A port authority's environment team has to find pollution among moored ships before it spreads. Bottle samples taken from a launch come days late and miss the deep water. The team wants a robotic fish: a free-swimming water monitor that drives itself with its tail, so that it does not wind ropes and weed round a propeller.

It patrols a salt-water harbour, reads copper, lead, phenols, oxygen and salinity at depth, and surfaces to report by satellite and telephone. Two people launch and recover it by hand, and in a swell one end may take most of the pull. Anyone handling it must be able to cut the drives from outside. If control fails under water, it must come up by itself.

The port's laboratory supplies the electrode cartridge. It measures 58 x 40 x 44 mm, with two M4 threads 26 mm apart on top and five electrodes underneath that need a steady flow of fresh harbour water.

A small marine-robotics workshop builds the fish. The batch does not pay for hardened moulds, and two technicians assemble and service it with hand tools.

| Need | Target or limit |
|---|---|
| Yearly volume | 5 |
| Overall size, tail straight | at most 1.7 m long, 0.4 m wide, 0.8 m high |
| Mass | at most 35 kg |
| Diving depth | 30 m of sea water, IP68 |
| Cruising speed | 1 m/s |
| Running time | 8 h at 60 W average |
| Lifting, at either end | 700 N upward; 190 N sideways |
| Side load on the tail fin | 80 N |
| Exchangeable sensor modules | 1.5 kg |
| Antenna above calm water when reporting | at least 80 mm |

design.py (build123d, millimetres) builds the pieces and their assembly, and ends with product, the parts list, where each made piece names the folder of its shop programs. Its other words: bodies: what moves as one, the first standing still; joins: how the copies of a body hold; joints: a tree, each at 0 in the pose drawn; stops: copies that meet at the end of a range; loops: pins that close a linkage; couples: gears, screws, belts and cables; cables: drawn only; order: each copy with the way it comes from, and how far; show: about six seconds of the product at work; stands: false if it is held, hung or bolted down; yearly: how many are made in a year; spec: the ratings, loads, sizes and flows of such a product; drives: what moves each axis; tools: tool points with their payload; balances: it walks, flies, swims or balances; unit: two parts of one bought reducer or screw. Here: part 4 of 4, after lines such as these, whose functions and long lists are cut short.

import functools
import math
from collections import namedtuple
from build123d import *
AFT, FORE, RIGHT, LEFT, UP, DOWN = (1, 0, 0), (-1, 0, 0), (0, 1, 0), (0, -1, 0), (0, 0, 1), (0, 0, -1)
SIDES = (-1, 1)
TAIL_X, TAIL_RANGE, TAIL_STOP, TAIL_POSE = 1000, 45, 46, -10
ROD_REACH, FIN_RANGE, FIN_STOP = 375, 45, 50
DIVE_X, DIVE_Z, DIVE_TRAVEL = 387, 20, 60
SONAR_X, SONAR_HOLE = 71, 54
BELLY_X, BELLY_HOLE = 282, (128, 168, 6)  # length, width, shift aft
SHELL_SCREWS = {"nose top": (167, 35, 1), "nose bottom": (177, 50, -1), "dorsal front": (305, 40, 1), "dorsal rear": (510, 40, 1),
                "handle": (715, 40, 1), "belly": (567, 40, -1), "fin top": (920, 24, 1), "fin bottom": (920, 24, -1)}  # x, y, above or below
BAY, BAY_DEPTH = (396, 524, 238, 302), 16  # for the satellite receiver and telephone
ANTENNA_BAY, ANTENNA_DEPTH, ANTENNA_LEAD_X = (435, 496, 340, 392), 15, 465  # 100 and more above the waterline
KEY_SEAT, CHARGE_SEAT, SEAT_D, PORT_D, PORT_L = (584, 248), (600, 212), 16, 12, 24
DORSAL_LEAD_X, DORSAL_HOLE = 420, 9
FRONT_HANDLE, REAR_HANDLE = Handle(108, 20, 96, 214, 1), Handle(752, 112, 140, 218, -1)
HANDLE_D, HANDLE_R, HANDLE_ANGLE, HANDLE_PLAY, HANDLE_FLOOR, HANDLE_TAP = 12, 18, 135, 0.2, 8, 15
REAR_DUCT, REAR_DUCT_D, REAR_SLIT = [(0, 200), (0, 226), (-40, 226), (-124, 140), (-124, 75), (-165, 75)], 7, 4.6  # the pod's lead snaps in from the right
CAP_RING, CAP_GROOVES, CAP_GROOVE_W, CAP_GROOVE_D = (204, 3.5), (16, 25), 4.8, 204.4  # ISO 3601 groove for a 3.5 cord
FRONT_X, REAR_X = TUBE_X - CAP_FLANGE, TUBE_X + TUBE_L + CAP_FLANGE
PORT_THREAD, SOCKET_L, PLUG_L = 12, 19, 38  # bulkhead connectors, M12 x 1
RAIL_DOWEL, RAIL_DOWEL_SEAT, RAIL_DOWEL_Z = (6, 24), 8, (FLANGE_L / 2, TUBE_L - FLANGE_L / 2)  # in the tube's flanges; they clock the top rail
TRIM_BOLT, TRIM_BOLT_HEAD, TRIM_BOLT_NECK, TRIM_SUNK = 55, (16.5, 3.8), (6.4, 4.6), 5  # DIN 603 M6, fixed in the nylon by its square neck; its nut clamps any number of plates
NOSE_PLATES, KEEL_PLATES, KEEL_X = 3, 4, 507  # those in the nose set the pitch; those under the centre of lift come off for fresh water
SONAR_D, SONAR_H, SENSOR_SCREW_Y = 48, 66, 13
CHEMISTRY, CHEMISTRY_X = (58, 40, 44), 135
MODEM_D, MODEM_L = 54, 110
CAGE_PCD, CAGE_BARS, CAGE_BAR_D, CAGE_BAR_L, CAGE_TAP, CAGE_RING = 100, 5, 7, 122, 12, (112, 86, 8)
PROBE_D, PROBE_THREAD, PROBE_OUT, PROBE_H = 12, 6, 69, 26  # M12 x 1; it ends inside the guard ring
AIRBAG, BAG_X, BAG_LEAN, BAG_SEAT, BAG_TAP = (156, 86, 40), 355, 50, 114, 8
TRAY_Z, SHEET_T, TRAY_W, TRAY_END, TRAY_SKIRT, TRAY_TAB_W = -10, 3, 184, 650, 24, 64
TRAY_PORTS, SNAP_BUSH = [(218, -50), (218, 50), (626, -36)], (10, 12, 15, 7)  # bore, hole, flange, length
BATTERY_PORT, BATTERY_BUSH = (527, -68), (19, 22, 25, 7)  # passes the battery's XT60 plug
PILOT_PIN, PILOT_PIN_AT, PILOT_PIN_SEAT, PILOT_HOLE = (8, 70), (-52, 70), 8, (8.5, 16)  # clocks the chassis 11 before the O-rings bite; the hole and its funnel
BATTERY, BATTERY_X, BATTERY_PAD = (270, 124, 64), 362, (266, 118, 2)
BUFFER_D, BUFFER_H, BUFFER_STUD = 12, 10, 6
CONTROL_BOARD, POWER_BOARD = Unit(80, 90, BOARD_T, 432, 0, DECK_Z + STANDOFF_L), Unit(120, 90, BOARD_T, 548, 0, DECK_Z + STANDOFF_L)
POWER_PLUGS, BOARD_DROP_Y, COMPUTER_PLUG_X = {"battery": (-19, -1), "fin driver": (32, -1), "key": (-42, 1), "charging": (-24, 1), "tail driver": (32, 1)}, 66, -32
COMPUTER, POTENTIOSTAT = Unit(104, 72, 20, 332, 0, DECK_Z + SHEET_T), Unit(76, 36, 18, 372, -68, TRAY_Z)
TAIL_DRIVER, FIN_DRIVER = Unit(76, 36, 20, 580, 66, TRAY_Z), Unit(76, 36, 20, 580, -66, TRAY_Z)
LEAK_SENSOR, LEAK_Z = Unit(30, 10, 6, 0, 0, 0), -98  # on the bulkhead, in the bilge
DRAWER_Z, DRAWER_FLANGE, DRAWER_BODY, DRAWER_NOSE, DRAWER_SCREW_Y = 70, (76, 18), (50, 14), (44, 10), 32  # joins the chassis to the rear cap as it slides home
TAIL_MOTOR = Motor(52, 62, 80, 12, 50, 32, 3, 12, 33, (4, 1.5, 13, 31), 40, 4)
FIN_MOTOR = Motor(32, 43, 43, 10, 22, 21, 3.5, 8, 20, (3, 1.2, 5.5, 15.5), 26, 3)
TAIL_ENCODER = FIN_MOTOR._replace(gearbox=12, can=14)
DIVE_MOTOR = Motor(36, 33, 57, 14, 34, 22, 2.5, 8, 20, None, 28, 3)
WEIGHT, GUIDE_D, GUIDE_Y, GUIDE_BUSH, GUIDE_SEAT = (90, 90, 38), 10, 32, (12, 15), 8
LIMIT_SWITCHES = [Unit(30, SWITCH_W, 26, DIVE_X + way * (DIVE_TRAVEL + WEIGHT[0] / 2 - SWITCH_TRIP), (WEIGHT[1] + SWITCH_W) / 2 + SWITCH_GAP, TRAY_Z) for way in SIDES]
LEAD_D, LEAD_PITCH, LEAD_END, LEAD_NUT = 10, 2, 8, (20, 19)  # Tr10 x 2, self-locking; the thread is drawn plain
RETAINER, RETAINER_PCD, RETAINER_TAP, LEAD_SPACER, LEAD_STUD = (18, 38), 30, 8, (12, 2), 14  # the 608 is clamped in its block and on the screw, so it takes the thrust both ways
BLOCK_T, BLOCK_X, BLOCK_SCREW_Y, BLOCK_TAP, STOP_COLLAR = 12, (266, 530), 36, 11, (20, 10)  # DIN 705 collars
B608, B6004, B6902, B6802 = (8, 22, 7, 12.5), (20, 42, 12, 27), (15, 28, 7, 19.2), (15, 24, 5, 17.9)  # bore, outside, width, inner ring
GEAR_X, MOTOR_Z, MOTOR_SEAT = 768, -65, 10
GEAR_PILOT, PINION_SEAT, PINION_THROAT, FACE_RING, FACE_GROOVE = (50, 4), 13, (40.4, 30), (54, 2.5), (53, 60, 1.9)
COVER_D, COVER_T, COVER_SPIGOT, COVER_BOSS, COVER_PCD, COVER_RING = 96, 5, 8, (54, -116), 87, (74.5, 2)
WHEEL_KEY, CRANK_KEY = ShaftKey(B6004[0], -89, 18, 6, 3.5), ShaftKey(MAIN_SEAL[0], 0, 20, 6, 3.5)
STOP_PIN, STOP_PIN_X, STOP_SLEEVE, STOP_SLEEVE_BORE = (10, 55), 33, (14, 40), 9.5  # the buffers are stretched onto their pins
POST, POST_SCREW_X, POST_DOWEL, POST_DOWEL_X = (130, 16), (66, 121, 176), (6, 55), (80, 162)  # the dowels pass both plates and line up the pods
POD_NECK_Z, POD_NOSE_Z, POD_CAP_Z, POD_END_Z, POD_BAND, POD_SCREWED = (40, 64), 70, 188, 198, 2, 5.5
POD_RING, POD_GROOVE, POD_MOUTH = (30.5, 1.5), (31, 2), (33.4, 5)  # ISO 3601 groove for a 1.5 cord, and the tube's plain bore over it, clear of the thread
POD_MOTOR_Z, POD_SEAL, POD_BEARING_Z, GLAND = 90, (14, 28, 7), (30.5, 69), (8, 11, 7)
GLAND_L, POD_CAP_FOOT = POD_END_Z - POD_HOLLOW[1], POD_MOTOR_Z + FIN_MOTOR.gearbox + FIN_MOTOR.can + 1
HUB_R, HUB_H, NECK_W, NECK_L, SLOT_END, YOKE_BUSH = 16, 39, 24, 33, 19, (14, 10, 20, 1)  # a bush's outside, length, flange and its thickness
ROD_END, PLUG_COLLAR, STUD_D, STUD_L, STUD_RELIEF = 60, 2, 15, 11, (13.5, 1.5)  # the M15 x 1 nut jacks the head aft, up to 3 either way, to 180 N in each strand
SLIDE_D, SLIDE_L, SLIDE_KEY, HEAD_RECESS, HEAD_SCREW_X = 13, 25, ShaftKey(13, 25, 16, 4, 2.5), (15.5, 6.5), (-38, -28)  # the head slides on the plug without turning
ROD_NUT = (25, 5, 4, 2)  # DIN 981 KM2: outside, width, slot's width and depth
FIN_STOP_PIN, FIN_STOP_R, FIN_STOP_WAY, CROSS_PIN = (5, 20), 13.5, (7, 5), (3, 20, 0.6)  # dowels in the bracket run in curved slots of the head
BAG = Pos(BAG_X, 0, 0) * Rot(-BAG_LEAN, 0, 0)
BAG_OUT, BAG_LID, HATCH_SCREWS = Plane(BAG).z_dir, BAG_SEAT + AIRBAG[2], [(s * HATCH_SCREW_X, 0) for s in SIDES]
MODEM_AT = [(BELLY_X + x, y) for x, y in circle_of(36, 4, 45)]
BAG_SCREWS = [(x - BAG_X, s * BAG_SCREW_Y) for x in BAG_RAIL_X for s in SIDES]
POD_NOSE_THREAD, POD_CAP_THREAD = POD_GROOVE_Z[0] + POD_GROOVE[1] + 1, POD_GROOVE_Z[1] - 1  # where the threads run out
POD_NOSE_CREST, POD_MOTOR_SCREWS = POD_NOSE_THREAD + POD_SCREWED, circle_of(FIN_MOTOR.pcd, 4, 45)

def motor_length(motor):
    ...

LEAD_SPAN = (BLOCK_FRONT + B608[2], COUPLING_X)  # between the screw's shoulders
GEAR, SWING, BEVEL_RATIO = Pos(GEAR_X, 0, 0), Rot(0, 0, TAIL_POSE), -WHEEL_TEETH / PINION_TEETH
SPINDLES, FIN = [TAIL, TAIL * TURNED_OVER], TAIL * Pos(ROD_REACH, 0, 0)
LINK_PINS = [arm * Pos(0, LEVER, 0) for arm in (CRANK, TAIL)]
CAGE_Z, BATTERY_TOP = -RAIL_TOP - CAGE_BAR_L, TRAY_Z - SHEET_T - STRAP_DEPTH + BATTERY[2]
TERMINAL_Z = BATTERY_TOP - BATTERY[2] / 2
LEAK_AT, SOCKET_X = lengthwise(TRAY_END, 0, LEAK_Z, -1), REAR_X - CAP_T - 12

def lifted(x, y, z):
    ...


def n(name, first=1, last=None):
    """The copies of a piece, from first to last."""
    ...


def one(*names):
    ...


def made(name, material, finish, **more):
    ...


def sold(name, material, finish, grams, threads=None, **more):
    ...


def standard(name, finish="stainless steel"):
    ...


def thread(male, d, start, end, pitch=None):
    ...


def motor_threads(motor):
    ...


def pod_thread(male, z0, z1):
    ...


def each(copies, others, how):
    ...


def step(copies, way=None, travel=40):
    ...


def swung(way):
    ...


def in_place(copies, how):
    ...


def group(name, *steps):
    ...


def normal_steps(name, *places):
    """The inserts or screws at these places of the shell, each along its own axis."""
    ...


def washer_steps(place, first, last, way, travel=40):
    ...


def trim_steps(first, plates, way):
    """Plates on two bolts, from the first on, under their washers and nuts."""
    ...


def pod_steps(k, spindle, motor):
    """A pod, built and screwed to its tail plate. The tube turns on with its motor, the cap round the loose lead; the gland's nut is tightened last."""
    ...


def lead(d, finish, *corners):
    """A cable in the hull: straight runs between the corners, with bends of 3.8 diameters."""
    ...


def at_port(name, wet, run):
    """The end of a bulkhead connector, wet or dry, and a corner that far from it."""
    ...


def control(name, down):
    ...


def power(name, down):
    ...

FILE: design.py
def into(unit, along, above):
    """A corner above a unit, and the socket under it."""
    floor = unit.z + unit.height - 2
    return [(unit.x + along, unit.y, floor + above), (unit.x + along, unit.y, floor)]


def at_plug(x, y):
    """A corner ahead of the drawer connector's plug, and its terminal."""
    return [(x, y, DRAWER_Z), (TRAY_END, y, DRAWER_Z)]


def at_socket(y, z):
    """A corner under the drawer connector's socket, and its terminal."""
    return [(SOCKET_X, y, z), (SOCKET_X, y, DRAWER_Z - DRAWER_FLANGE[1] / 2)]


def pod_lead(name, s, motor):
    duct, height = [(TAIL_X + x, 0, s * z) for x, z in REAR_DUCT[-2:0:-1]], s * REAR_DUCT[-1][1]
    port = at_port(name, True, 21)
    return lead(5, WET, *port, (port[1][0], s * 52, height), (824, s * 52, height), (824, 0, height), *duct, (TAIL_X, 0, s * (POD_MOTOR_Z + motor_length(motor))))


WET, SIGNAL, SUPPLY = "black rubber", "grey plastic", "#b3261e plastic"
ALUMINIUM, BENDING_ALLOY, STAINLESS, LAMINATE = "aluminium 6061-T6", "aluminium 5052-H32", "stainless steel 316", "phenolic laminate"
YELLOW, WHITE, CREAM, BLACK, ANODISED, FOAM = "#f7d117", "#f4f3ee", "#eee6cf", "#1b1b1d", "#55585c aluminium", "#d9c9a0 foam"
TAIL_GEAR_MOTOR = "brushless planetary gear motor 52 mm, 24 V 200 W, 40 to 1, 14 N m, 20 peak, with encoder"
FIN_GEAR_MOTOR = "brushless planetary gear motor 32 mm, 24 V 50 W, 111 to 1, 4.5 N m, 6 peak, keyed shaft, with multi-turn absolute encoder"
DIVE_GEAR_MOTOR = "brushed planetary gear motor 36 mm, 24 V 25 W, 27 to 1, 0.9 N m at 200 rpm, with encoder"
ENCODER, LEAD_SET = "absolute magnetic encoder 32 mm, 14 bit, 5 V, keyed shaft", "lead screw Tr10 x 2 with flanged bronze nut, ends machined"
PORT_THREADS = [thread(True, PORT_THREAD, (0, 0, 0), (0, 0, -SOCKET_L))]

product = {
    "name": "Robotic fish, harbour water monitor",
    "yearly": 5,
    "balances": True,
    "stands": False,
    "pieces": {
        **made("Left shell", "ASA", YELLOW + " plastic"), **made("Right shell", "ASA", YELLOW + " plastic"),
        **made("Dorsal fin", "PA12", WHITE + " paint"), **made("Rear fin", "PA12", WHITE + " paint"), **made("Lower fin", "PA12", WHITE + " paint"),
        **made("Airbag hatch", "PA12", YELLOW + " paint"), **made("Airbag bracket", BENDING_ALLOY, ANODISED),
        **made("Panel bead", "rubber CR", "#cfc8b6 rubber"), **made("Dorsal panel", "ABS", "#a39d92 plastic"), **made("Antenna cover", "ABS", WHITE + " plastic"),
        **made("Front handle", STAINLESS, WHITE + " paint"), **made("Rear handle", STAINLESS, WHITE + " paint"), **made("Handle foot", STAINLESS, WHITE + " paint"),
        **made("Pod clip", "PA12", CREAM + " plastic"), **made("Trim strip", LAMINATE, "#c8935a plastic"),
        **made("Nose frame", "PA12", WHITE + " plastic"), **made("Handle saddle", "PA12", WHITE + " plastic"), **made("Belly saddle", "PA12", WHITE + " plastic"),
        **made("Half rib", "acetal (POM)", BLACK + " plastic"), **made("Top rail", ALUMINIUM, ANODISED), **made("Bottom rail", ALUMINIUM, BLACK + " aluminium"),
        **made("Cage bar", STAINLESS, "#4a4a4c steel"), **made("Cage ring", "acetal (POM)", BLACK + " plastic"),
        **made("Trim weight", STAINLESS, "stainless steel"),
        **{name: entry for place in ("Front", "Rear", "Rib", "Heel", "Gearbox", "Deck") for name, entry in made(f"{place} float", "foam", FOAM).items()},  # rigid closed-cell PVC of 100 kg/m3
        **made("Housing tube", ALUMINIUM, ANODISED), **made("Front cap", ALUMINIUM, ANODISED), **made("Rear cap", ALUMINIUM, ANODISED),
        **made("Tray", BENDING_ALLOY, "aluminium"), **made("Board deck", BENDING_ALLOY, "aluminium"), **made("Battery strap", BENDING_ALLOY, "aluminium"),
        **made("Battery pad", "rubber CR", "black rubber", flexible=True), **made("Bulkhead", "acetal (POM)", WHITE + " plastic"), **made("Control board", "FR4", "green"), **made("Power board", "FR4", "green"),
        **made("Dive weight", "brass C360", "brass"),  # no iron moves under the compass
        **made("Bearing block", ALUMINIUM, "aluminium"), **made("Bearing retainer", BENDING_ALLOY, "aluminium"), **made("Motor block", ALUMINIUM, "aluminium"), **made("Coupling", STAINLESS, "stainless steel"),
        **made("Gear housing", ALUMINIUM, ANODISED), **made("Gear cover", ALUMINIUM, ANODISED), **made("Output shaft", STAINLESS, "stainless steel"),
        **made("Crank", ALUMINIUM, ANODISED), **made("Link", ALUMINIUM, BLACK + " aluminium"), **made("Link pin", STAINLESS, "stainless steel"),
        **made("Tail plate", ALUMINIUM, BLACK + " aluminium"), **made("Tail post", ALUMINIUM, BLACK + " aluminium"),
        **made("Pod nose", ALUMINIUM, CREAM + " paint", threads=[pod_thread(True, POD_NOSE_THREAD, POD_NOSE_CREST)]),

        **made("Pod tube", ALUMINIUM, CREAM + " paint", threads=[pod_thread(False, z, z + POD_SCREWED) for z in (POD_NOSE_Z + POD_BAND + POD_MOUTH[1], POD_CAP_Z - POD_BAND - POD_MOUTH[1] - POD_SCREWED)]),
        **made("Pod cap", ALUMINIUM, CREAM + " paint", threads=[pod_thread(True, POD_CAP_FOOT, POD_CAP_THREAD)]), **made("Pod band", ALUMINIUM, BLACK + " aluminium"),
        **made("Hinge spindle", STAINLESS, "stainless steel"), **made("Drive spindle", STAINLESS, "stainless steel"),
        **made("Tail yoke", STAINLESS, "#e9e6dc paint"),  # only stainless steel touches the carbon rod
        **made("Rod plug", STAINLESS, "stainless steel", threads=[thread(True, STUD_D, (0, 0, PLUG_COLLAR + STUD_RELIEF[1]), (0, 0, PLUG_COLLAR + STUD_L))]),
        **made("Rod head", ALUMINIUM, "#e9e6dc paint"), **made("Belt guide", "PA12", BLACK + " plastic"),
        **made("Fin pin", STAINLESS, "stainless steel"), **made("Fin bracket", ALUMINIUM, "#cfcdc6 paint"),
        **made("Caudal fin", "ASA", "#f2cf4a plastic"), **made("Fin shoe", "PA12", "#e6dfcd plastic"),

        "Shell insert": standard("INSERT M4x8", "brass"), "Handle screw": standard("ISO4762 M6x20"),
        "Rear fin screw": standard("ISO4762 M5x16"), "Clip screw": standard("TAPPING 2.9x13"), "Rib screw": standard("ISO4762 M5x30"),
        "Rail screw": standard("ISO4762 M6x20"), "Long rail screw": standard("ISO4762 M6x40"), "Foot screw": standard("ISO4762 M6x18"),
        **{f"{place} washer": standard(f"ISO7089 M{d}") for place, d in (("Handle", 6), ("Foot", 6), ("Trim", 6), ("Rear fin", 5), ("Sensor", 4), ("Hatch", 4))},
        "Trim nut": standard("ISO7040 M6"), "Bracket screw": standard("ISO4762 M6x12"), "Hatch screw": standard("ISO4762 M4x16"),
        "Sensor screw": standard("ISO4762 M4x20"), "Modem screw": standard("ISO10642 M4x12"), "Cage screw": standard("ISO10642 M4x16"), "Airbag screw": standard("ISO4762 M4x12"),
        "Cap screw": standard("ISO4762 M6x30"), "Anode screw": standard("ISO4762 M6x16"), "Tray screw": standard("ISO4762 M5x10"), "Strap screw": standard("ISO4762 M4x10"),
        "Bulkhead screw": standard("ISO4762 M5x14"), "Plug screw": standard("ISO4762 M3x10"), "Socket screw": standard("ISO4762 M3x8"), "Leak sensor screw": standard("ISO4762 M3x10"),
        "Strap nut": standard("ISO10511 M4"), "Unit screw": standard("ISO4762 M3x6"), "Deck screw": standard("ISO4762 M4x12"), "Standoff": standard("STANDOFF M3x10"), "Board screw": standard("ISO4762 M3x6"),
        "Block screw": standard("ISO10642 M4x12"), "Coupling screw": standard("ISO4026 M4x6"), "Dive motor screw": standard("ISO4762 M3x18"), "Tail motor screw": standard("ISO10642 M4x12"),
        "Housing screw": standard("ISO4762 M6x20"), "Cover screw": standard("ISO4762 M4x12"), "Crank screw": standard("ISO4762 M5x20"),
        "Collar screw": standard("ISO4026 M5x6"), "Nut screw": standard("ISO4762 M4x14"), "Retainer screw": standard("ISO4762 M3x10"), "Bearing nut": standard("ISO7040 M8"),
        "Pin clip": standard("DIN6799 6"), "Plate screw": standard("ISO4762 M6x20"), "Post screw": standard("ISO10642 M6x20"), "Pod motor screw": standard("ISO7380 M3x10"),
        "Pod screw": standard("ISO10642 M4x14"), "Yoke screw": standard("ISO4026 M4x10"), "Head screw": standard("ISO4026 M5x12"), "Fin screw": standard("ISO10642 M4x10"),
        **{name: standard("ISO2338 {}x{}".format(*size)) for name, size in (("Rail dowel", RAIL_DOWEL), ("Pilot pin", PILOT_PIN), ("Post dowel", POST_DOWEL), ("Stop pin", STOP_PIN), ("Fin stop pin", FIN_STOP_PIN))},
        **{f"{place} O-ring": standard("ORING {}x{}".format(*size), "black rubber") for place, size in (("Cap", CAP_RING), ("Face", FACE_RING), ("Cover", COVER_RING), ("Pod", POD_RING))},
        **{f"{place} bearing {ring}": standard(f"BEARING {size}", "steel") for place, size in (("Screw", 608), ("Main", 6004), ("Pinion", 6004), ("Pod", 6902), ("Far", 6802)) for ring in ("inner", "outer")},

        "Shell screw": sold("flanged button head screw ISO 7380-2 M4 x 12, A4", STAINLESS, "#4a4438 steel", 2, [thread(True, 4, (0, 0, 0), (0, 0, -12))]),
        "Trim screw": sold("cup head square neck bolt DIN 603 M6 x 55, full thread, A4", STAINLESS, "stainless steel", 16, [thread(True, 6, (0, 0, -TRIM_BOLT_NECK[1]), (0, 0, -TRIM_BOLT))]),
        "Cross pin": sold("slotted spring pin ISO 8752 3 x 20, heavy duty, stainless", "stainless spring steel 301", "#303032 steel", 0.7, flexible=True),
        "Pod circlip": sold("bore circlip DIN 472 28 x 1.2, groove 29.4 x 1.3", "spring steel", "blackened steel", 1.8, flexible=True),
        "Wave washer": sold("wave spring washer for bearing 6004, 41.6 x 35 x 0.5, 75 N", "spring steel", "steel", 1.6, flexible=True),
        "Gear shim": sold("shim ring 30 x 42 x 1, steel, DIN 988", "spring steel", "steel", 5),
        "Hinge shim": sold("shim ring 12 x 18 x 0.5, A4, DIN 988", STAINLESS, "stainless steel", 0.6), "Bearing spacer": sold("spacer ring 8 x 12 x 2 for bearing 608", "steel", "steel", 1),
        "Stop buffer": sold("polyurethane tube 9.5 x 14, 40 long, 90 Shore A", "TPU", "#c8622a plastic", 3.6),
        **{f"{place} tie": sold("cable tie 3.6 x 140, black nylon, 180 N", "PA6", BLACK + " plastic", 0.7, flexible=True) for place in ("Upper", "Lower")},
        "Main seal": sold("rotary shaft seal 19 x 35 x 7, pressure type, 10 bar, nbr, garter of stainless 316", "rubber NBR", "black rubber", 10),
        "Pod seal": sold("rotary shaft seal 14 x 28 x 7, pressure type, 10 bar, nbr, garter of stainless 316", "rubber NBR", "black rubber", 7),
        "Pod gland": sold("compression gland M8 for 5 mm cable, with face O-ring, 10 bar", STAINLESS, "stainless steel", 5, [thread(True, GLAND[0], (0, 0, 0), (0, 0, -GLAND_L))]),
        "Bulkhead socket": sold("keyed underwater bulkhead connector M12, 8 way, 10 A, with face O-ring", STAINLESS, "stainless steel", 30, [*PORT_THREADS, thread(True, PORT_THREAD, (0, 0, 6), (0, 0, 16))]),
        "Cable plug": sold("keyed underwater cable plug M12, 8 way, 10 A, field-wireable, with locking sleeve", "acetal (POM)", BLACK + " plastic", 12, [thread(False, PORT_THREAD, (0, 0, 7), (0, 0, 16))]),
        "Depth sensor": sold("pressure sensor M12, 10 bar, 5 V, with face O-ring", STAINLESS, "stainless steel", 35, PORT_THREADS),
        "Vent plug": sold("vacuum test plug M12 with face O-ring", STAINLESS, "stainless steel", 28, PORT_THREADS),
        "Relief valve": sold("pressure relief valve M12, opens outward at 0.35 bar, 8 mm seat, with face O-ring", STAINLESS, "stainless steel", 40, PORT_THREADS),
        "Cable bush": sold("nylon snap bush for a 12 mm hole, 3 mm panel", "PA6", BLACK + " plastic", 0.4), "Battery bush": sold("nylon snap bush for a 22 mm hole, 3 mm panel", "PA6", BLACK + " plastic", 1),
        "Battery buffer": sold("rubber stop buffer 12 x 10 with M4 x 6 stud", "rubber", "black rubber", 2.5, [thread(True, 4, (0, 0, 0), (0, 0, -BUFFER_STUD))]),
        "Drawer plug": sold("blind-mate drawer connector, floating plug, 6 contacts of 20 A and 20 of 3 A", "PBT-GF30", BLACK + " plastic", 30),
        "Drawer socket": sold("blind-mate drawer connector, fixed socket, 6 contacts of 20 A and 20 of 3 A", "PBT-GF30", BLACK + " plastic", 30),
        "Anode": sold("zinc disc anode 26 x 8", "zinc", "zinc", 28),
        "Tail motor": sold(TAIL_GEAR_MOTOR, "steel", "steel", 1550, motor_threads(TAIL_MOTOR)), "Tail motor shaft": sold(TAIL_GEAR_MOTOR, "steel C45", "steel", 36),
        "Fin motor": sold(FIN_GEAR_MOTOR, "steel", "steel", 400, motor_threads(FIN_MOTOR)), "Fin motor shaft": sold(FIN_GEAR_MOTOR, "steel C45", "steel", 10),
        "Dive motor": sold(DIVE_GEAR_MOTOR, "steel", "steel", 379, motor_threads(DIVE_MOTOR)), "Dive motor shaft": sold(DIVE_GEAR_MOTOR, "steel C45", "steel", 11),
        "Tail encoder": sold(ENCODER, ALUMINIUM, "aluminium", 60, motor_threads(TAIL_ENCODER)), "Tail encoder shaft": sold(ENCODER, STAINLESS, "stainless steel", 10),
        "Bevel pinion": sold("straight bevel gear module 2, 18 teeth, hardened, bore 12 with keyway, hub ground to 20 k5", "steel C45", "steel", 103),
        "Bevel wheel": sold("straight bevel gear module 2, 36 teeth, hardened, bore 20 with keyway", "steel C45", "steel", 250),
        **{f"{place} key": sold(f"parallel key DIN 6885 A {key.width} x {key.width} x {key.length}", STAINLESS, "stainless steel", grams) for place, key, grams in (("Wheel", WHEEL_KEY, 4), ("Crank", CRANK_KEY, 5), ("Slide", SLIDE_KEY, 2))},
        "Lead screw": sold(LEAD_SET, STAINLESS, "stainless steel", 134, [thread(True, LEAD_END, (0, 0, -B608[2]), (0, 0, -B608[2] - LEAD_STUD))]), "Lead nut": sold(LEAD_SET, "phosphor bronze", "bronze", 78),
        "Guide rod": sold("ground guide rod 10 h6 x 268", "hardened shaft steel", "steel", 165),
        "Stop collar": sold("shaft collar DIN 705 A 10", STAINLESS, "stainless steel", 17, [thread(False, 5, (0, GUIDE_D / 2, STOP_COLLAR[1] / 2), (0, STOP_COLLAR[0] / 2, STOP_COLLAR[1] / 2))]),
        "Guide bush": sold("plain polymer bush 10 x 12 x 15", "acetal (POM)", "#d8c98f plastic", 0.8), "Link bush": sold("plain polymer bush 8 x 10 x 16", "acetal (POM)", "#d8c98f plastic", 0.7),
        "Yoke bush": sold("flanged polymer bush 12 x 14 x 10", "acetal (POM)", BLACK + " plastic", 0.9), "Fin bush": sold("flanged polymer bush 12 x 14 x 12", "acetal (POM)", BLACK + " plastic", 1),
        "Tip bush": sold("flanged polymer bush 8 x 12 x 12", "acetal (POM)", BLACK + " plastic", 1.4),
        "Tail rod": sold("carbon fibre tube 25 x 21, 280 long", "carbon fibre", "#47484a plastic", 63),
        "Rod nut": sold("slotted lock nut DIN 981 KM2, M15 x 1", STAINLESS, "stainless steel", 11, [thread(False, STUD_D, (0, 0, 0), (0, 0, ROD_NUT[1]))]),
        "Pulley": sold("timing pulley HTD 5M, 20 teeth, 16 wide, no flanges, stainless, D bore 10 H6", STAINLESS, "stainless steel", 74),
        "Belt": sold("timing belt round-tooth 5 mm, 15 wide, endless, 850 long, 170 teeth, polyurethane with aramid cords, 600 N", "TPU", "black rubber", 43, flexible=True),
        "Battery": sold("lithium-ion battery 25.9 V 23 Ah, 600 Wh, with its own fuse and a protection board that cuts charge and discharge by its thermistors", "PVC", "#2b59a8 plastic", 4300),
        "Computer": sold("embedded computer 12 V 6 W with compass, gyroscope and six serial ports", ALUMINIUM, BLACK + " aluminium", 190),
        "Potentiostat": sold("isolated potentiostat, five channels, 5 V 1 W", ALUMINIUM, "aluminium", 60),
        "Tail driver": sold("brushless servo driver 10 to 50 V, 10 A, 20 A peak", ALUMINIUM, "#b02a22 aluminium", 90),
        "Fin driver": sold("brushless servo driver 10 to 50 V, 3 A, 6 A peak", ALUMINIUM, "#b02a22 aluminium", 80),
        "Limit switch": sold("inductive proximity switch, block type, factor 1, 4 mm on all metals, 12 V, NPN open collector", "PBT-GF30", "#e07b1a plastic", 8),
        "Leak sensor": sold("leak and humidity sensor 5 V", "ABS", "#2b59a8 plastic", 4),
        "Radio": sold("satellite receiver and GSM module, potted, 5 V 2 W", "epoxy", BLACK + " plastic", 80), "Antenna": sold("satellite and GSM antenna, potted, with coaxial lead", "epoxy", BLACK + " plastic", 40),
        "Key switch": sold("reed key switch 12 mm with magnetic key, 48 V 0.5 A, potted", "PA6", WHITE + " plastic", 8),
        "Charging socket": sold("underwater charging socket 12 mm with blanking cap, 30 V 5 A", "PA6", "#3a3430 plastic", 10),
        "Sonar": sold("scanning sonar 700 kHz, 12 V 4 W", ALUMINIUM, BLACK + " plastic", 240, [thread(False, 4, (0, s * SENSOR_SCREW_Y, 0), (0, s * SENSOR_SCREW_Y, 10)) for s in SIDES]),
        "Electrode cartridge": sold("microelectrode cartridge for copper, lead, phenols, oxygen and salinity", "epoxy", "#3f6f55 plastic", 160, [thread(False, 4, (0, s * SENSOR_SCREW_Y, 0), (0, s * SENSOR_SCREW_Y, -10)) for s in SIDES]),
        "Acoustic modem": sold("acoustic modem with transducer, 1 km, 12 V 8 W", ALUMINIUM, BLACK + " plastic", 420, [thread(False, 4, (x - BELLY_X, y, 0), (x - BELLY_X, y, -8)) for x, y in MODEM_AT]),
        "Salinity probe": sold("conductivity and temperature probe with cross-flow cell and M12 foot", "PVC", "#2f66b8 plastic", 12, [thread(True, PROBE_D, (0, 0, 0), (0, 0, -PROBE_THREAD))]),
        "Airbag": sold("rescue airbag pack, 15 l, two 45 g CO2 cartridges, blow-off lid, 12 V valve, watchdog with disarm input and backup cell", "PA6", "#e2621b plastic", 850,
                       [*(thread(False, 4, (x, y, 0), (x, y, BAG_TAP)) for x, y in BAG_SCREWS), *(thread(False, 4, (x, y, AIRBAG[2]), (x, y, AIRBAG[2] - BAG_TAP)) for x, y in HATCH_SCREWS)]),
    },
    "bodies": {
        "hull": [],
        "tail": [*one("Tail yoke", "Yoke screw", "Yoke bush", "Hinge shim", "Tail rod", "Rod plug", "Slide key", "Rod nut", "Rod head", "Fin bush", "Tip bush", "Belt", "Hinge spindle", "Tail encoder shaft",
                      "Pod bearing inner", "Far bearing inner"), *n("Head screw", 1, 2), *n("Belt guide", 1, 4), "Link pin-2", "Pin clip-2"],
        "caudal fin": [*one("Caudal fin", "Fin shoe", "Fin bracket", "Fin pin"), "Pulley-2", *n("Cross pin", 1, 2), *n("Fin stop pin", 1, 2), *n("Fin screw", 1, 6)],
        "fin spindle": [*one("Drive spindle", "Fin motor shaft", "Pulley"), "Pod bearing inner-2", "Far bearing inner-2"],
        "crank": [*one("Crank", "Crank key", "Output shaft", "Wheel key", "Bevel wheel", "Link pin", "Pin clip"), *n("Crank screw", 1, 2), *n("Main bearing inner", 1, 2)],
        "link": ["Link-1", *n("Link bush", 1, 2)],
        "pinion": one("Bevel pinion", "Pinion bearing inner", "Tail motor shaft"),
        "dive weight": [*one("Dive weight", "Lead nut"), *n("Nut screw", 1, 4), *n("Guide bush", 1, 4)],
        "dive screw": [*one("Lead screw", "Screw bearing inner", "Bearing spacer", "Bearing nut", "Coupling", "Dive motor shaft"), *n("Coupling screw", 1, 2)],
    },
    # Screws, set screws and the pods' threads in metal go in with medium thread locker. The pod tubes are tightened to 30 N m, five times the fin motor's peak.
    "joins": [
        *each(n("Shell insert", 1, 16), [copy for copy in one("Nose frame", "Nose frame", "Dorsal fin", "Dorsal fin", "Handle saddle", "Belly saddle", "Rear fin", "Lower fin") for _ in SIDES], "press"),  # set with heat
        *each(one("Panel bead", "Antenna cover", "Antenna", "Radio", "Key switch", "Charging socket"), "Dorsal fin-1", "glue"), ["Dorsal panel-1", "Panel bead-1", "glue"],
        ["Trim strip-1", "Lower fin-1", "glue"], *each(one("Upper tie", "Lower tie"), "Lower fin-1", "tie"), ["Battery pad-1", "Tray-1", "glue"], ["Fin shoe-1", "Caudal fin-1", "glue"],
        *each(n("Front float", 1, 4) + n("Rear float", 1, 4) + one("Heel float"), "Housing tube-1", "glue"), *each(n("Rib float", 1, 2), n("Rear float", 2) + n("Rear float", 4), "glue"),
        *each(n("Gearbox float", 1, 2), "Gear housing-1", "glue"), *each(n("Deck float", 1, 2), "Tail plate-1", "glue"),
        *each(one("Front handle", "Rear handle"), n("Handle foot", 1, 2), "weld"), *each(n("Trim screw", 1, 4), 2 * one("Nose frame") + 2 * one("Belly saddle"), "glue"),
        *each(n("Half rib", 1, 6), "Housing tube-1", "clamp"), *each([*n("Cable bush", 1, 3), "Battery bush-1"], "Tray-1", "snap"),
        *each(n("Standoff", 1, 8), "Board deck-1", "press"), *each(n("Rail dowel", 1, 2), "Housing tube-1", "press"), ["Pilot pin-1", "Rear cap-1", "press"],
        *each(n("Guide bush", 1, 4), "Dive weight-1", "press"),
        ["Screw bearing outer-1", "Bearing block-1", "press"], ["Screw bearing inner-1", "Lead screw-1", "press"],
        ["Pinion bearing inner-1", "Bevel pinion-1", "press"], *each(n("Main bearing inner", 1, 2), "Output shaft-1", "press"), *each(n("Main seal", 1, 2), "Gear housing-1", "press"),
        ["Crank-1", "Output shaft-1", "clamp"], *each(n("Stop pin", 1, 2), "Tail plate-2", "press"), *each(n("Stop buffer", 1, 2), n("Stop pin", 1, 2), "press"), *each(n("Post dowel", 1, 2), "Tail post-1", "press"),
        *each(n("Link bush", 1, 2), "Link-1", "press"), *each(n("Pod seal", 1, 2) + n("Pod bearing outer", 1, 2), 2 * n("Pod nose", 1, 2), "press"),
        *each(n("Pod bearing inner", 1, 2) + n("Far bearing inner", 1, 2), 2 * one("Hinge spindle", "Drive spindle"), "press"), *each(n("Pod circlip", 1, 2), n("Pod nose", 1, 2), "snap"),
        ["Yoke bush-1", "Tail yoke-1", "press"], *each(one("Fin bush", "Tip bush"), "Rod head-1", "press"), *each(n("Cross pin", 1, 2) + n("Fin stop pin", 1, 2), "Fin bracket-1", "press"),
        *each(n("Pulley", 1, 2), one("Drive spindle", "Fin pin"), "press"), *each([*one("Tail yoke", "Rod plug"), *n("Belt guide", 1, 4)], "Tail rod-1", "glue"),
    ],
    "joints": [
        {"name": "tail", "type": "hinge", "on": "hull", "moves": "tail", "at": lifted(TAIL_X, 0, 0), "axis": UP, "range": [-TAIL_RANGE - TAIL_POSE, TAIL_RANGE - TAIL_POSE]},
        {"name": "fin", "type": "hinge", "on": "tail", "moves": "caudal fin", "at": lifted(*FIN.position), "axis": UP, "range": [-FIN_RANGE, FIN_RANGE]},
        {"name": "dive", "type": "slide", "on": "hull", "moves": "dive weight", "at": lifted(DIVE_X, 0, DIVE_Z), "axis": AFT, "range": [-DIVE_TRAVEL, DIVE_TRAVEL]},
        {"name": "crank", "type": "hinge", "on": "hull", "moves": "crank", "at": lifted(GEAR_X, 0, 0), "axis": UP},
        {"name": "link", "type": "hinge", "on": "crank", "moves": "link", "at": lifted(*LINK_PINS[0].position), "axis": UP},
        {"name": "pinion", "type": "hinge", "on": "hull", "moves": "pinion", "at": lifted(REAR_X, 0, MOTOR_Z), "axis": AFT},
        {"name": "fin spindle", "type": "hinge", "on": "tail", "moves": "fin spindle", "at": lifted(TAIL_X, 0, -HUB_H / 3), "axis": UP},
        {"name": "dive screw", "type": "hinge", "on": "hull", "moves": "dive screw", "at": lifted(LEAD_SPAN[0], 0, DIVE_Z), "axis": AFT},
    ],
    "stops": [*({"joint": "dive", "at": s * DIVE_TRAVEL, "between": ["Dive weight-1", collar]} for s, collar in zip(SIDES, n("Stop collar", 1, 4)[::2])),
              *({"joint": "tail", "at": s * TAIL_STOP - TAIL_POSE, "between": ["Crank-1", buffer]} for s, buffer in zip(SIDES, n("Stop buffer", 1, 2))),
              *({"joint": "fin", "at": s * FIN_STOP, "between": ["Fin stop pin-1", "Rod head-1"]} for s in SIDES)],
    "loops": [{"between": ["link", "tail"], "at": lifted(*LINK_PINS[1].position), "axis": UP}],
    "couples": [
        {"follows": "pinion", "drive": "crank", "ratio": BEVEL_RATIO, "between": ["Bevel pinion-1", "Bevel wheel-1"]},
        {"follows": "fin spindle", "drive": "fin", "between": ["Pulley-1", "Pulley-2"], "belt": "Belt-1"},
        {"follows": "dive screw", "drive": "dive", "ratio": -360 / LEAD_PITCH, "between": ["Lead screw-1", "Lead nut-1"], "unit": True},
    ],
    "drives": [
        {"joint": "tail", "by": one("Tail motor", "Tail motor shaft"), "rated": 25, "peak": 35, "speed": 300, "brake": False},
        {"joint": "fin", "by": one("Fin motor", "Fin motor shaft"), "rated": 4, "peak": 5.5, "speed": 380, "brake": False, "with": "tail"},
        {"joint": "dive", "by": one("Dive motor", "Dive motor shaft"), "rated": 100, "peak": 200, "speed": 6.5, "brake": False},
    ],
    "tools": [{"on": "Nose frame-1", "at": lifted(CHEMISTRY_X, 0, -CHEMISTRY[2] / 2), "payload_kg": 1.5}],  # more sensors, in place of the nose's trim weights
    # Rails, all from the 25.9 V battery through the power board's 15 A fuse. The drives hang behind two 30 A relays in series that the key switch holds in.
    # The second closes 0.1 s late, when a third relay of the key's has charged the drivers through 22 ohm and a 0.25 A fuse. So pulling the key stops every
    # drive with any one contact welded; the controller reads the key and the rail behind each main relay, and refuses to run if one stays live:
    #   25.9 V, 13 A and 20 A for a second: tail driver (tail motor, 9 A and 13 A peak), fin driver (fin motor, 3 A and 4 A peak) and the
    #   control board's bridge, which limits the dive motor to 0.33 A, or 200 N on the screw, and reports its current.
    # The logic is fed ahead of the relays. The key switches it on, and the controller holds it on until the computer has shut down:
    #   12 V 2 A: computer, sonar, modem, limit switches and the airbag's backup cell;
    #   5 V 2 A: control board, potentiostat, radio, depth and leak sensors, encoders.
    # The charging socket feeds the battery with 4 A through its own XT30 plug, 7.5 A fuse and two diodes side by side.
    # The airbag fires from its own cell: on the control board's command, or under water when the board's heartbeat stops while it is armed. Pulling the key
    # raises its disarm line without the controller's help, and the logic stays on for 2 s at least; a power failure leaves that line low.
    # Each motor's encoder runs in its motor's cable. The hinge's absolute encoder goes to the tail driver; both drivers hang on the
    # control board's RS-485 bus, and the fin checks its zero against its stops. Limit switches, depth and leak sensors are the board's inputs; sonar,
    # modem, radio and potentiostat are the computer's. The salinity probe plugs into the modem, the antenna into the radio.
    # All leads to the rear cap pass the drawer connector, so the chassis draws out forward.
    # There are no brakes and no fans: the tail motor and the drivers shed their heat through the caps. No cable crosses a moving joint.
    "cables": [
        lead(5, WET, *at_port("sonar", True, 26), (SONAR_X, -50, 30), (SONAR_X, -SONAR_D / 2 - 6, 30)),
        lead(5, WET, *at_port("chemistry", True, 26), (78, -42, -30), (78, 0, -22), (CHEMISTRY_X - CHEMISTRY[0] / 2 - 6, 0, -22)),
        lead(5, WET, *at_port("modem", True, 27), (136, 52, -98), (178, 62, -113), (255, 66, -116), (BELLY_X, 66, -156), (BELLY_X, MODEM_D / 2 + 6, -156)),
        lead(5, WET, *at_port("dorsal", True, 24), (132, 50, 102), (178, 58, 113), (245, 44, 140), (320, 34, 153), (DORSAL_LEAD_X, 45, 160), (DORSAL_LEAD_X, 0, 160), (DORSAL_LEAD_X, 0, BAY[2] + 14)),
        lead(3, WET, (ANTENNA_LEAD_X, 0, BAY[3] - 4), (ANTENNA_LEAD_X, 0, ANTENNA_BAY[2] + 4)),
        lead(2.5, WET, (KEY_SEAT[0] - PORT_L + 4, -1.5, KEY_SEAT[1]), (BAY[1] - 4, -1.5, KEY_SEAT[1]), (BAY[1] - 17, -1.5, 264), (BAY[1] - 30, -1.5, 264)),
        lead(2.5, WET, (CHARGE_SEAT[0] - PORT_L + 4, 1.5, CHARGE_SEAT[1]), (BAY[1] - 22, 1.5, 256), (BAY[1] - 30, 1.5, 256)),
        lead(3, "#c8281e rubber", (BELLY_X + PROBE_OUT, 0, CAGE_Z + 18), (BELLY_X + PROBE_OUT, 0, -230), (336, 0, -200), (336, 0, -156), (BELLY_X + MODEM_D / 2 + 6, 0, -156)),
        lead(3, WET, *at_port("airbag", True, 18), (134, 78, 62), (182, 98, 82), *[tuple((BAG * Pos(-AIRBAG[0] / 2 - run, 0, BAG_SEAT + AIRBAG[2] / 2)).position) for run in (40, 6)]),
        pod_lead("upper pod", 1, TAIL_ENCODER), pod_lead("lower pod", -1, FIN_MOTOR),
        lead(1.5, WHITE + " plastic", (CHARGE_SEAT[0] + 10, 0, CHARGE_SEAT[1]), (650, 9, 203), (725, 9, 203), (772, 9, 180), (REAR_HANDLE.x + HANDLE_D / 2, 0, 166)),  # the charging cap's lanyard: a cord, no cable

        lead(4, SUPPLY, *power("battery", 20), (*BATTERY_PORT, 0), (*BATTERY_PORT, TERMINAL_Z), (BATTERY_PORT[0], -37, TERMINAL_Z), (BATTERY_X + BATTERY[0] / 2 + 3, -37, TERMINAL_Z)),
        lead(4, SUPPLY, *power("tail driver", TRAY_Z + TAIL_DRIVER.height - 2)), lead(4, SUPPLY, *power("fin driver", TRAY_Z + FIN_DRIVER.height - 2)),
        lead(2, SIGNAL, *power("key", 46), (470, 82, 46), (250, 82, 46), (230, 50, 68), *at_port("dorsal", False, 10)[::-1]),
        lead(3, SUPPLY, *power("charging", 36), (480, 86, 38), (244, 86, 38), (222, 60, 62), *at_port("dorsal", False, 14)[::-1]),
        lead(4, SUPPLY, (POWER_BOARD.x - POWER_BOARD.length / 2, 0, 67), (CONTROL_BOARD.x + CONTROL_BOARD.length / 2, 0, 67)),
        lead(4, SUPPLY, *into(COMPUTER, 36, 20)[::-1], (CONTROL_BOARD.x + COMPUTER_PLUG_X, 0, 93), (CONTROL_BOARD.x + COMPUTER_PLUG_X, 0, 70)),
        lead(4, SUPPLY, *into(TAIL_DRIVER, 24, 16)[::-1], (634, 64, DRAWER_Z), *at_plug(634, 17)),
        lead(4, SIGNAL, *into(TAIL_DRIVER, 14, 18)[::-1], (626, 64, DRAWER_Z), *at_plug(626, 6)),
        lead(4, SUPPLY, *into(FIN_DRIVER, 22, 22)[::-1], (630, -64, DRAWER_Z), *at_plug(630, -17)),
        lead(4, SUPPLY, (REAR_X - MOTOR_SEAT - motor_length(TAIL_MOTOR), 0, MOTOR_Z), (530, 0, MOTOR_Z), (530, 50, MOTOR_Z), (SOCKET_X, 50, MOTOR_Z), (SOCKET_X, 50, -32), *at_socket(0, 4)),
        lead(4, SUPPLY, *at_port("lower pod", False, 19), *at_socket(-20, 24)), lead(4, SIGNAL, *at_port("upper pod", False, 19), *at_socket(20, 24)),
        lead(3, SIGNAL, *control("tail driver", 32), (490, 75, 32), (545, 75, 35), *into(TAIL_DRIVER, -10, 27)),
        lead(3, SIGNAL, *control("fin driver", 32), (490, -76, 32), (545, -76, 35), *into(FIN_DRIVER, -10, 27)),
        lead(3, SUPPLY, *control("dive motor", 42), (452, -52, 42), (660, -52, 42), (660, 0, DIVE_Z), (BLOCK_X[1] + BLOCK_T / 2 + motor_length(DIVE_MOTOR), 0, DIVE_Z)),
        lead(3, SIGNAL, *control("airbag", 42), (400, 74, 42), (250, 74, 42), *at_port("airbag", False, 20)[::-1]),
        lead(2, SIGNAL, *control("front limit", 30), *into(LIMIT_SWITCHES[0], 0, 16)), lead(2, SIGNAL, *control("rear limit", 24), *into(LIMIT_SWITCHES[1], 0, 10)),
        lead(2, SIGNAL, *control("leak", 16), (450, -51, 16), (545, -49, 16), (560, -36, 16), (*TRAY_PORTS[2], 16), (*TRAY_PORTS[2], -85), (TRAY_PORTS[2][0], 0, LEAK_Z), (TRAY_END - LEAK_SENSOR.height + 2, 0, LEAK_Z)),
        lead(2, SIGNAL, *control("depth", 42), (370, -80, 42), (250, -80, 42), *at_port("depth", False, 20)[::-1]),
        lead(3, SIGNAL, *at_port("sonar", False, 30), (240, -24, 93), *into(COMPUTER, -34, 20)),
        lead(3, SIGNAL, *at_port("dorsal", False, 24), (260, 24, 93), (300, 20, 93), *into(COMPUTER, -14, 20)),
        lead(3, SIGNAL, *at_port("modem", False, 15), (*TRAY_PORTS[1], 10), (222, 20, 70), (260, 32, 88), (320, 32, 88), *into(COMPUTER, 4, 20)),
        lead(3, SIGNAL, *at_port("chemistry", False, 15), (*TRAY_PORTS[0], 26), (260, -68, 26), *into(POTENTIOSTAT, -16, 20)),
        lead(3, SIGNAL, *into(POTENTIOSTAT, 12, 58)[::-1], (362, -36, 89), *into(COMPUTER, 20, 20)),
    ],
    "order": [
        step(one("Housing tube")), step(n("Rail dowel", 1, 2), UP),
        group("dive slide", step(one("Bearing block")), step(one("Screw bearing inner", "Screw bearing outer"), FORE), step(one("Bearing retainer"), FORE), step(n("Retainer screw", 1, 4), FORE),
              step(n("Guide rod", 1, 2), AFT), step(n("Stop collar", 1, 2), AFT, 280),
              group("weight", step(one("Dive weight")), step(n("Guide bush", 1, 2), FORE), step(n("Guide bush", 3, 4), AFT), step(one("Lead nut", "Lead screw"), FORE, 200), step(n("Nut screw", 1, 4), FORE)),
              step(["@weight"], AFT, 280), step(one("Bearing spacer"), FORE), step(one("Bearing nut"), FORE), step(n("Stop collar", 3, 4), AFT, 50), step(n("Collar screw", 1, 4), UP),
              group("dive drive", step(one("Motor block")), step(one("Dive motor", "Dive motor shaft"), AFT), step(n("Dive motor screw", 1, 4), FORE), step(one("Coupling"), FORE), step(n("Coupling screw", 2), UP)),
              step(["@dive drive"], AFT), step(n("Coupling screw"), UP)),
        group("front end", step(one("Front cap")), in_place(n("Cap O-ring", 1, 2), "opened"), step([*n("Bulkhead socket", 1, 5), *one("Depth sensor", "Vent plug")], FORE)),
        group("chassis", step(one("Tray")), step([*n("Cable bush", 1, 3), "Battery bush-1"], UP), step(n("Battery buffer", 1, 2), DOWN), step(["@dive slide"], UP), step(n("Block screw", 1, 4), DOWN),
              step([*one("Potentiostat", "Tail driver", "Fin driver"), *n("Limit switch", 1, 2)], UP, 80), step(n("Unit screw", 1, 10), UP),
              step(["@front end"], FORE), step(n("Tray screw", 1, 2), AFT), step(one("Bulkhead"), AFT), step(n("Bulkhead screw", 1, 2), FORE),
              step(one("Drawer plug"), AFT), step(n("Plug screw", 1, 2), AFT), step(one("Leak sensor"), FORE), step(n("Leak sensor screw", 1, 2), FORE),
              step(one("Battery pad"), DOWN, 120), step(one("Battery"), DOWN, 120), step(n("Battery strap", 1, 2), DOWN, 80), step(n("Strap screw", 1, 4), DOWN), step(n("Strap nut", 1, 4), UP),
              group("deck", step(one("Board deck")), step(n("Standoff", 1, 8), DOWN)), step(["@deck"], UP), step(n("Deck screw", 1, 4), UP),
              step(one("Computer", "Control board", "Power board"), UP), step([*n("Unit screw", 11, 12), *n("Board screw", 1, 8)], UP)),
        step(["@chassis"], FORE, 500), step(n("Cap screw", 1, 6), FORE),
        group("gearbox", step(one("Gear housing")), step(one("Wave washer"), DOWN, 90),
              group("shaft", step(one("Output shaft")), step(one("Wheel key"), swung(RIGHT)), step(one("Bevel wheel"), DOWN), step(one("Main bearing inner", "Main bearing outer"), UP, 70), step(["Main bearing inner-2", "Main bearing outer-2"], DOWN)),
              step(["@shaft"], DOWN, 130), group("cover", step(one("Gear cover")), in_place(one("Cover O-ring"), "opened"), step(n("Gear shim", 2), UP)), step(["@cover"], DOWN), step(n("Cover screw", 1, 6), DOWN),
              step(n("Main seal", 1), UP, 50), step(n("Main seal", 2), UP, 50), step(one("Face O-ring"), FORE)),

        group("rear end", step(one("Rear cap")), in_place(n("Cap O-ring", 3, 4), "opened"), step(one("Drawer socket"), FORE), step(n("Socket screw", 1, 2), FORE), step(one("Pilot pin"), FORE),
              step(one("Tail motor", "Tail motor shaft"), FORE, 70), step(n("Tail motor screw", 1, 4), AFT), step(n("Gear shim", 1), AFT),
              group("pinion", step(one("Bevel pinion")), step(one("Pinion bearing inner", "Pinion bearing outer"), FORE)), step(["@pinion"], AFT),
              step(["@gearbox"], AFT, 50), step(n("Housing screw", 1, 4), AFT),
              step([*n("Bulkhead socket", 6, 7), *one("Relief valve", "Anode")], AFT), step(one("Anode screw"), AFT)),
        step(["@rear end"], AFT, 170), step(n("Cap screw", 7, 12), AFT),
        step(n("Half rib", 1, 3), UP, 130), step(one("Top rail"), UP), step(n("Rail screw", 7, 8), UP),
        step(n("Half rib", 4, 6), DOWN, 130), step(n("Rib screw", 1, 3), UP), step(n("Rib screw", 4, 6), DOWN),
        group("post", step(one("Tail post")), step(n("Post dowel", 1, 2), UP, 60)),
        group("lower plate", step(n("Tail plate", 2)), *pod_steps(2, "Drive spindle", "Fin motor"), step(["@post"], UP), step(n("Post screw", 4, 6), DOWN)),
        step(["@lower plate"], UP, 50), step(n("Plate screw", 1, 4), UP),
        step(one("Crank key"), swung(RIGHT)), step(one("Crank"), UP), step(n("Crank screw", 1, 2), swung(AFT), 25), step(n("Stop pin", 1, 2), UP), step(n("Stop buffer", 1, 2), UP, 60),
        group("bracket", step(one("Fin bracket")), step(n("Fin stop pin", 1), UP), step(n("Fin stop pin", 2), DOWN)),
        group("head", step(one("Rod head")), step(one("Fin bush"), UP), step(one("Tip bush"), DOWN)),
        group("tail", step(one("Tail yoke")), step(one("Yoke bush"), DOWN), step(one("Tail rod"), swung(AFT), 50), step(n("Belt guide", 1, 2), UP), step(n("Belt guide", 3, 4), DOWN),
              *[step(one(name), swung(AFT), 50) for name in ("Rod plug", "Rod nut")], step(one("Slide key"), UP), step(["@head"], swung(AFT), 50),
              step(n("Pulley", 1), swung(FORE)), step(n("Pulley", 2), swung(AFT)), in_place(one("Belt"), "threaded"),
              step(["@bracket"], swung(AFT), 60), step(one("Fin pin"), UP, 100), step(n("Cross pin", 1, 2), swung(LEFT))),
        step(["@tail"], UP, 60), step(one("Hinge shim"), UP),  # its pulley is drawn onto the drive spindle, with the belt slack
        group("link", step(one("Link")), step(n("Link bush", 1, 2), UP)), step(["@link"], RIGHT), step(n("Link pin", 1, 2), UP), step(n("Pin clip", 1, 2), swung(RIGHT)),
        group("upper plate", step(n("Tail plate")), *pod_steps(1, "Hinge spindle", "Tail encoder")), step(["@upper plate"], UP), step(n("Post screw", 1, 3), UP),
        step(one("Yoke screw"), swung(LEFT)), step(n("Head screw", 1, 2), DOWN),  # after the rod nut has tightened the belt
        group("caudal fin", step(one("Caudal fin")), step(one("Fin shoe"), swung(FORE), 160)), step(["@caudal fin"], swung(RIGHT)), step(n("Fin screw", 1, 6), swung(RIGHT)),
        *[step(n("Deck float", k), UP) for k in (1, 2)],
        group("upper fin", step(one("Rear fin")), *normal_steps("Shell insert", "fin top")), step(["@upper fin"], UP, 190), *washer_steps("Rear fin", 1, 4, UP),
        group("lower fin", step(one("Lower fin")), *normal_steps("Shell insert", "fin bottom"), step(one("Trim strip"), RIGHT), in_place(one("Upper tie", "Lower tie"), "tied")),
        step(["@lower fin"], DOWN, 190), *washer_steps("Rear fin", 5, 8, DOWN),
        step(n("Pod clip", 1), RIGHT), step(n("Clip screw", 1, 2), RIGHT), step(n("Pod clip", 2), LEFT), step(n("Clip screw", 3, 4), LEFT),
        group("belly", step(one("Bottom rail")), step([*n("Cage bar", 1, CAGE_BARS), "Acoustic modem-1"], DOWN), step([*n("Cage screw", 1, CAGE_BARS), *n("Modem screw", 1, 4)], UP)),
        step(["@belly"], DOWN), step(n("Rail screw", 1, 6), DOWN),
        group("guard", step(one("Cage ring")), step(one("Salinity probe"), UP)), step(["@guard"], DOWN), step(n("Cage screw", CAGE_BARS + 1, 2 * CAGE_BARS), DOWN),
        group("belly saddle", step(one("Belly saddle")), *normal_steps("Shell insert", "belly"), step(n("Trim screw", 3, 4), UP, 60)), step(["@belly saddle"], DOWN), *washer_steps("Foot", 9, 11, DOWN),
        step(n("Anode", 2), DOWN), step(n("Anode screw", 2), DOWN),
        group("airbag", step(one("Airbag bracket")), step(one("Airbag"), BAG_OUT), step(n("Airbag screw", 1, 4), -BAG_OUT)), step(["@airbag"], UP), step(n("Bracket screw", 1, 2), UP),
        *[group(name.lower(), step(n("Handle foot", k)), step(one(name), UP)) for k, name in enumerate(("Front handle", "Rear handle"), 1)],
        group("nose", step(one("Nose frame")), *normal_steps("Shell insert", "nose top", "nose bottom"), step(["@front handle"], UP, 80), *washer_steps("Handle", 1, 1, DOWN, 35),
              step(one("Sonar"), UP), *washer_steps("Sensor", 1, 2, DOWN), step(one("Electrode cartridge"), LEFT, 50), *washer_steps("Sensor", 3, 4, UP), step(n("Trim screw", 1, 2), AFT, 60)),
        step(["@nose"], FORE, 80), step(n("Long rail screw", 1, 2), UP, 50), *washer_steps("Foot", 7, 8, DOWN),
        group("dorsal", step(one("Dorsal fin")), *normal_steps("Shell insert", "dorsal front", "dorsal rear"), step(one("Key switch", "Charging socket"), AFT), step(one("Radio", "Antenna"), LEFT),
              step(one("Panel bead", "Antenna cover"), LEFT), step(one("Dorsal panel"), LEFT)),
        step(["@dorsal"], UP), *washer_steps("Foot", 1, 4, UP),
        group("saddle", step(one("Handle saddle")), *normal_steps("Shell insert", "handle"), step(["@rear handle"], UP), *washer_steps("Handle", 2, 2, DOWN)),
        step(["@saddle"], UP), step(n("Long rail screw", 3, 4), UP, 50), *washer_steps("Foot", 5, 6, UP),
        step(n("Cable plug", 1, 5), FORE, 20), step(n("Cable plug", 6, 7), AFT, 20),
        *[step(n(name, k + 1), LEFT if k < count else RIGHT, 70) for name, count in (("Front float", 2), ("Rear float", 2), ("Rib float", 1), ("Gearbox float", 1)) for k in range(2 * count)],
        step(one("Heel float"), RIGHT, 70),
        *trim_steps(1, n("Trim weight", 1, NOSE_PLATES), FORE), *trim_steps(3, n("Trim weight", NOSE_PLATES + 1, NOSE_PLATES + KEEL_PLATES), DOWN),
        step(one("Left shell"), LEFT, 200), step(one("Right shell"), RIGHT, 200), *normal_steps("Shell screw", *SHELL_SCREWS),
        step(one("Airbag hatch"), BAG_OUT), *washer_steps("Hatch", 1, 2, BAG_OUT),
    ],
    "show": [
        *[{"move": {"tail": tail - TAIL_POSE, "fin": fin, "dive": max(-6 * k, -DIVE_TRAVEL)}, "seconds": 0.3} for k, (tail, fin) in enumerate([(0, -28), (24, 0), (0, 28), (-24, 0)] * 3)],
        {"move": {"tail": -42 - TAIL_POSE, "fin": -35, "dive": 0}, "seconds": 0.7}, {"move": {"tail": 40 - TAIL_POSE, "fin": 30, "dive": 55}, "seconds": 1.1},
        {"move": {"tail": 0, "fin": 0, "dive": 0}, "seconds": 0.8},
    ],
    "spec": {"grams": 35000, "size": [1500, 350, None], "volts": 25.9, "watts": 60, "run_hours": 8, "ip": 68,  # the housing and pods are tight to 30 m; the shell floods
             "loads": [*({"on": handle, "newtons": newtons, "way": way} for newtons, way in ((700, UP), (190, RIGHT)) for handle in one("Front handle", "Rear handle")),
                       {"on": "Caudal fin-1", "newtons": 80, "way": RIGHT, "at": lifted(*(FIN * Pos(50, 0, 0)).position)}]},
}
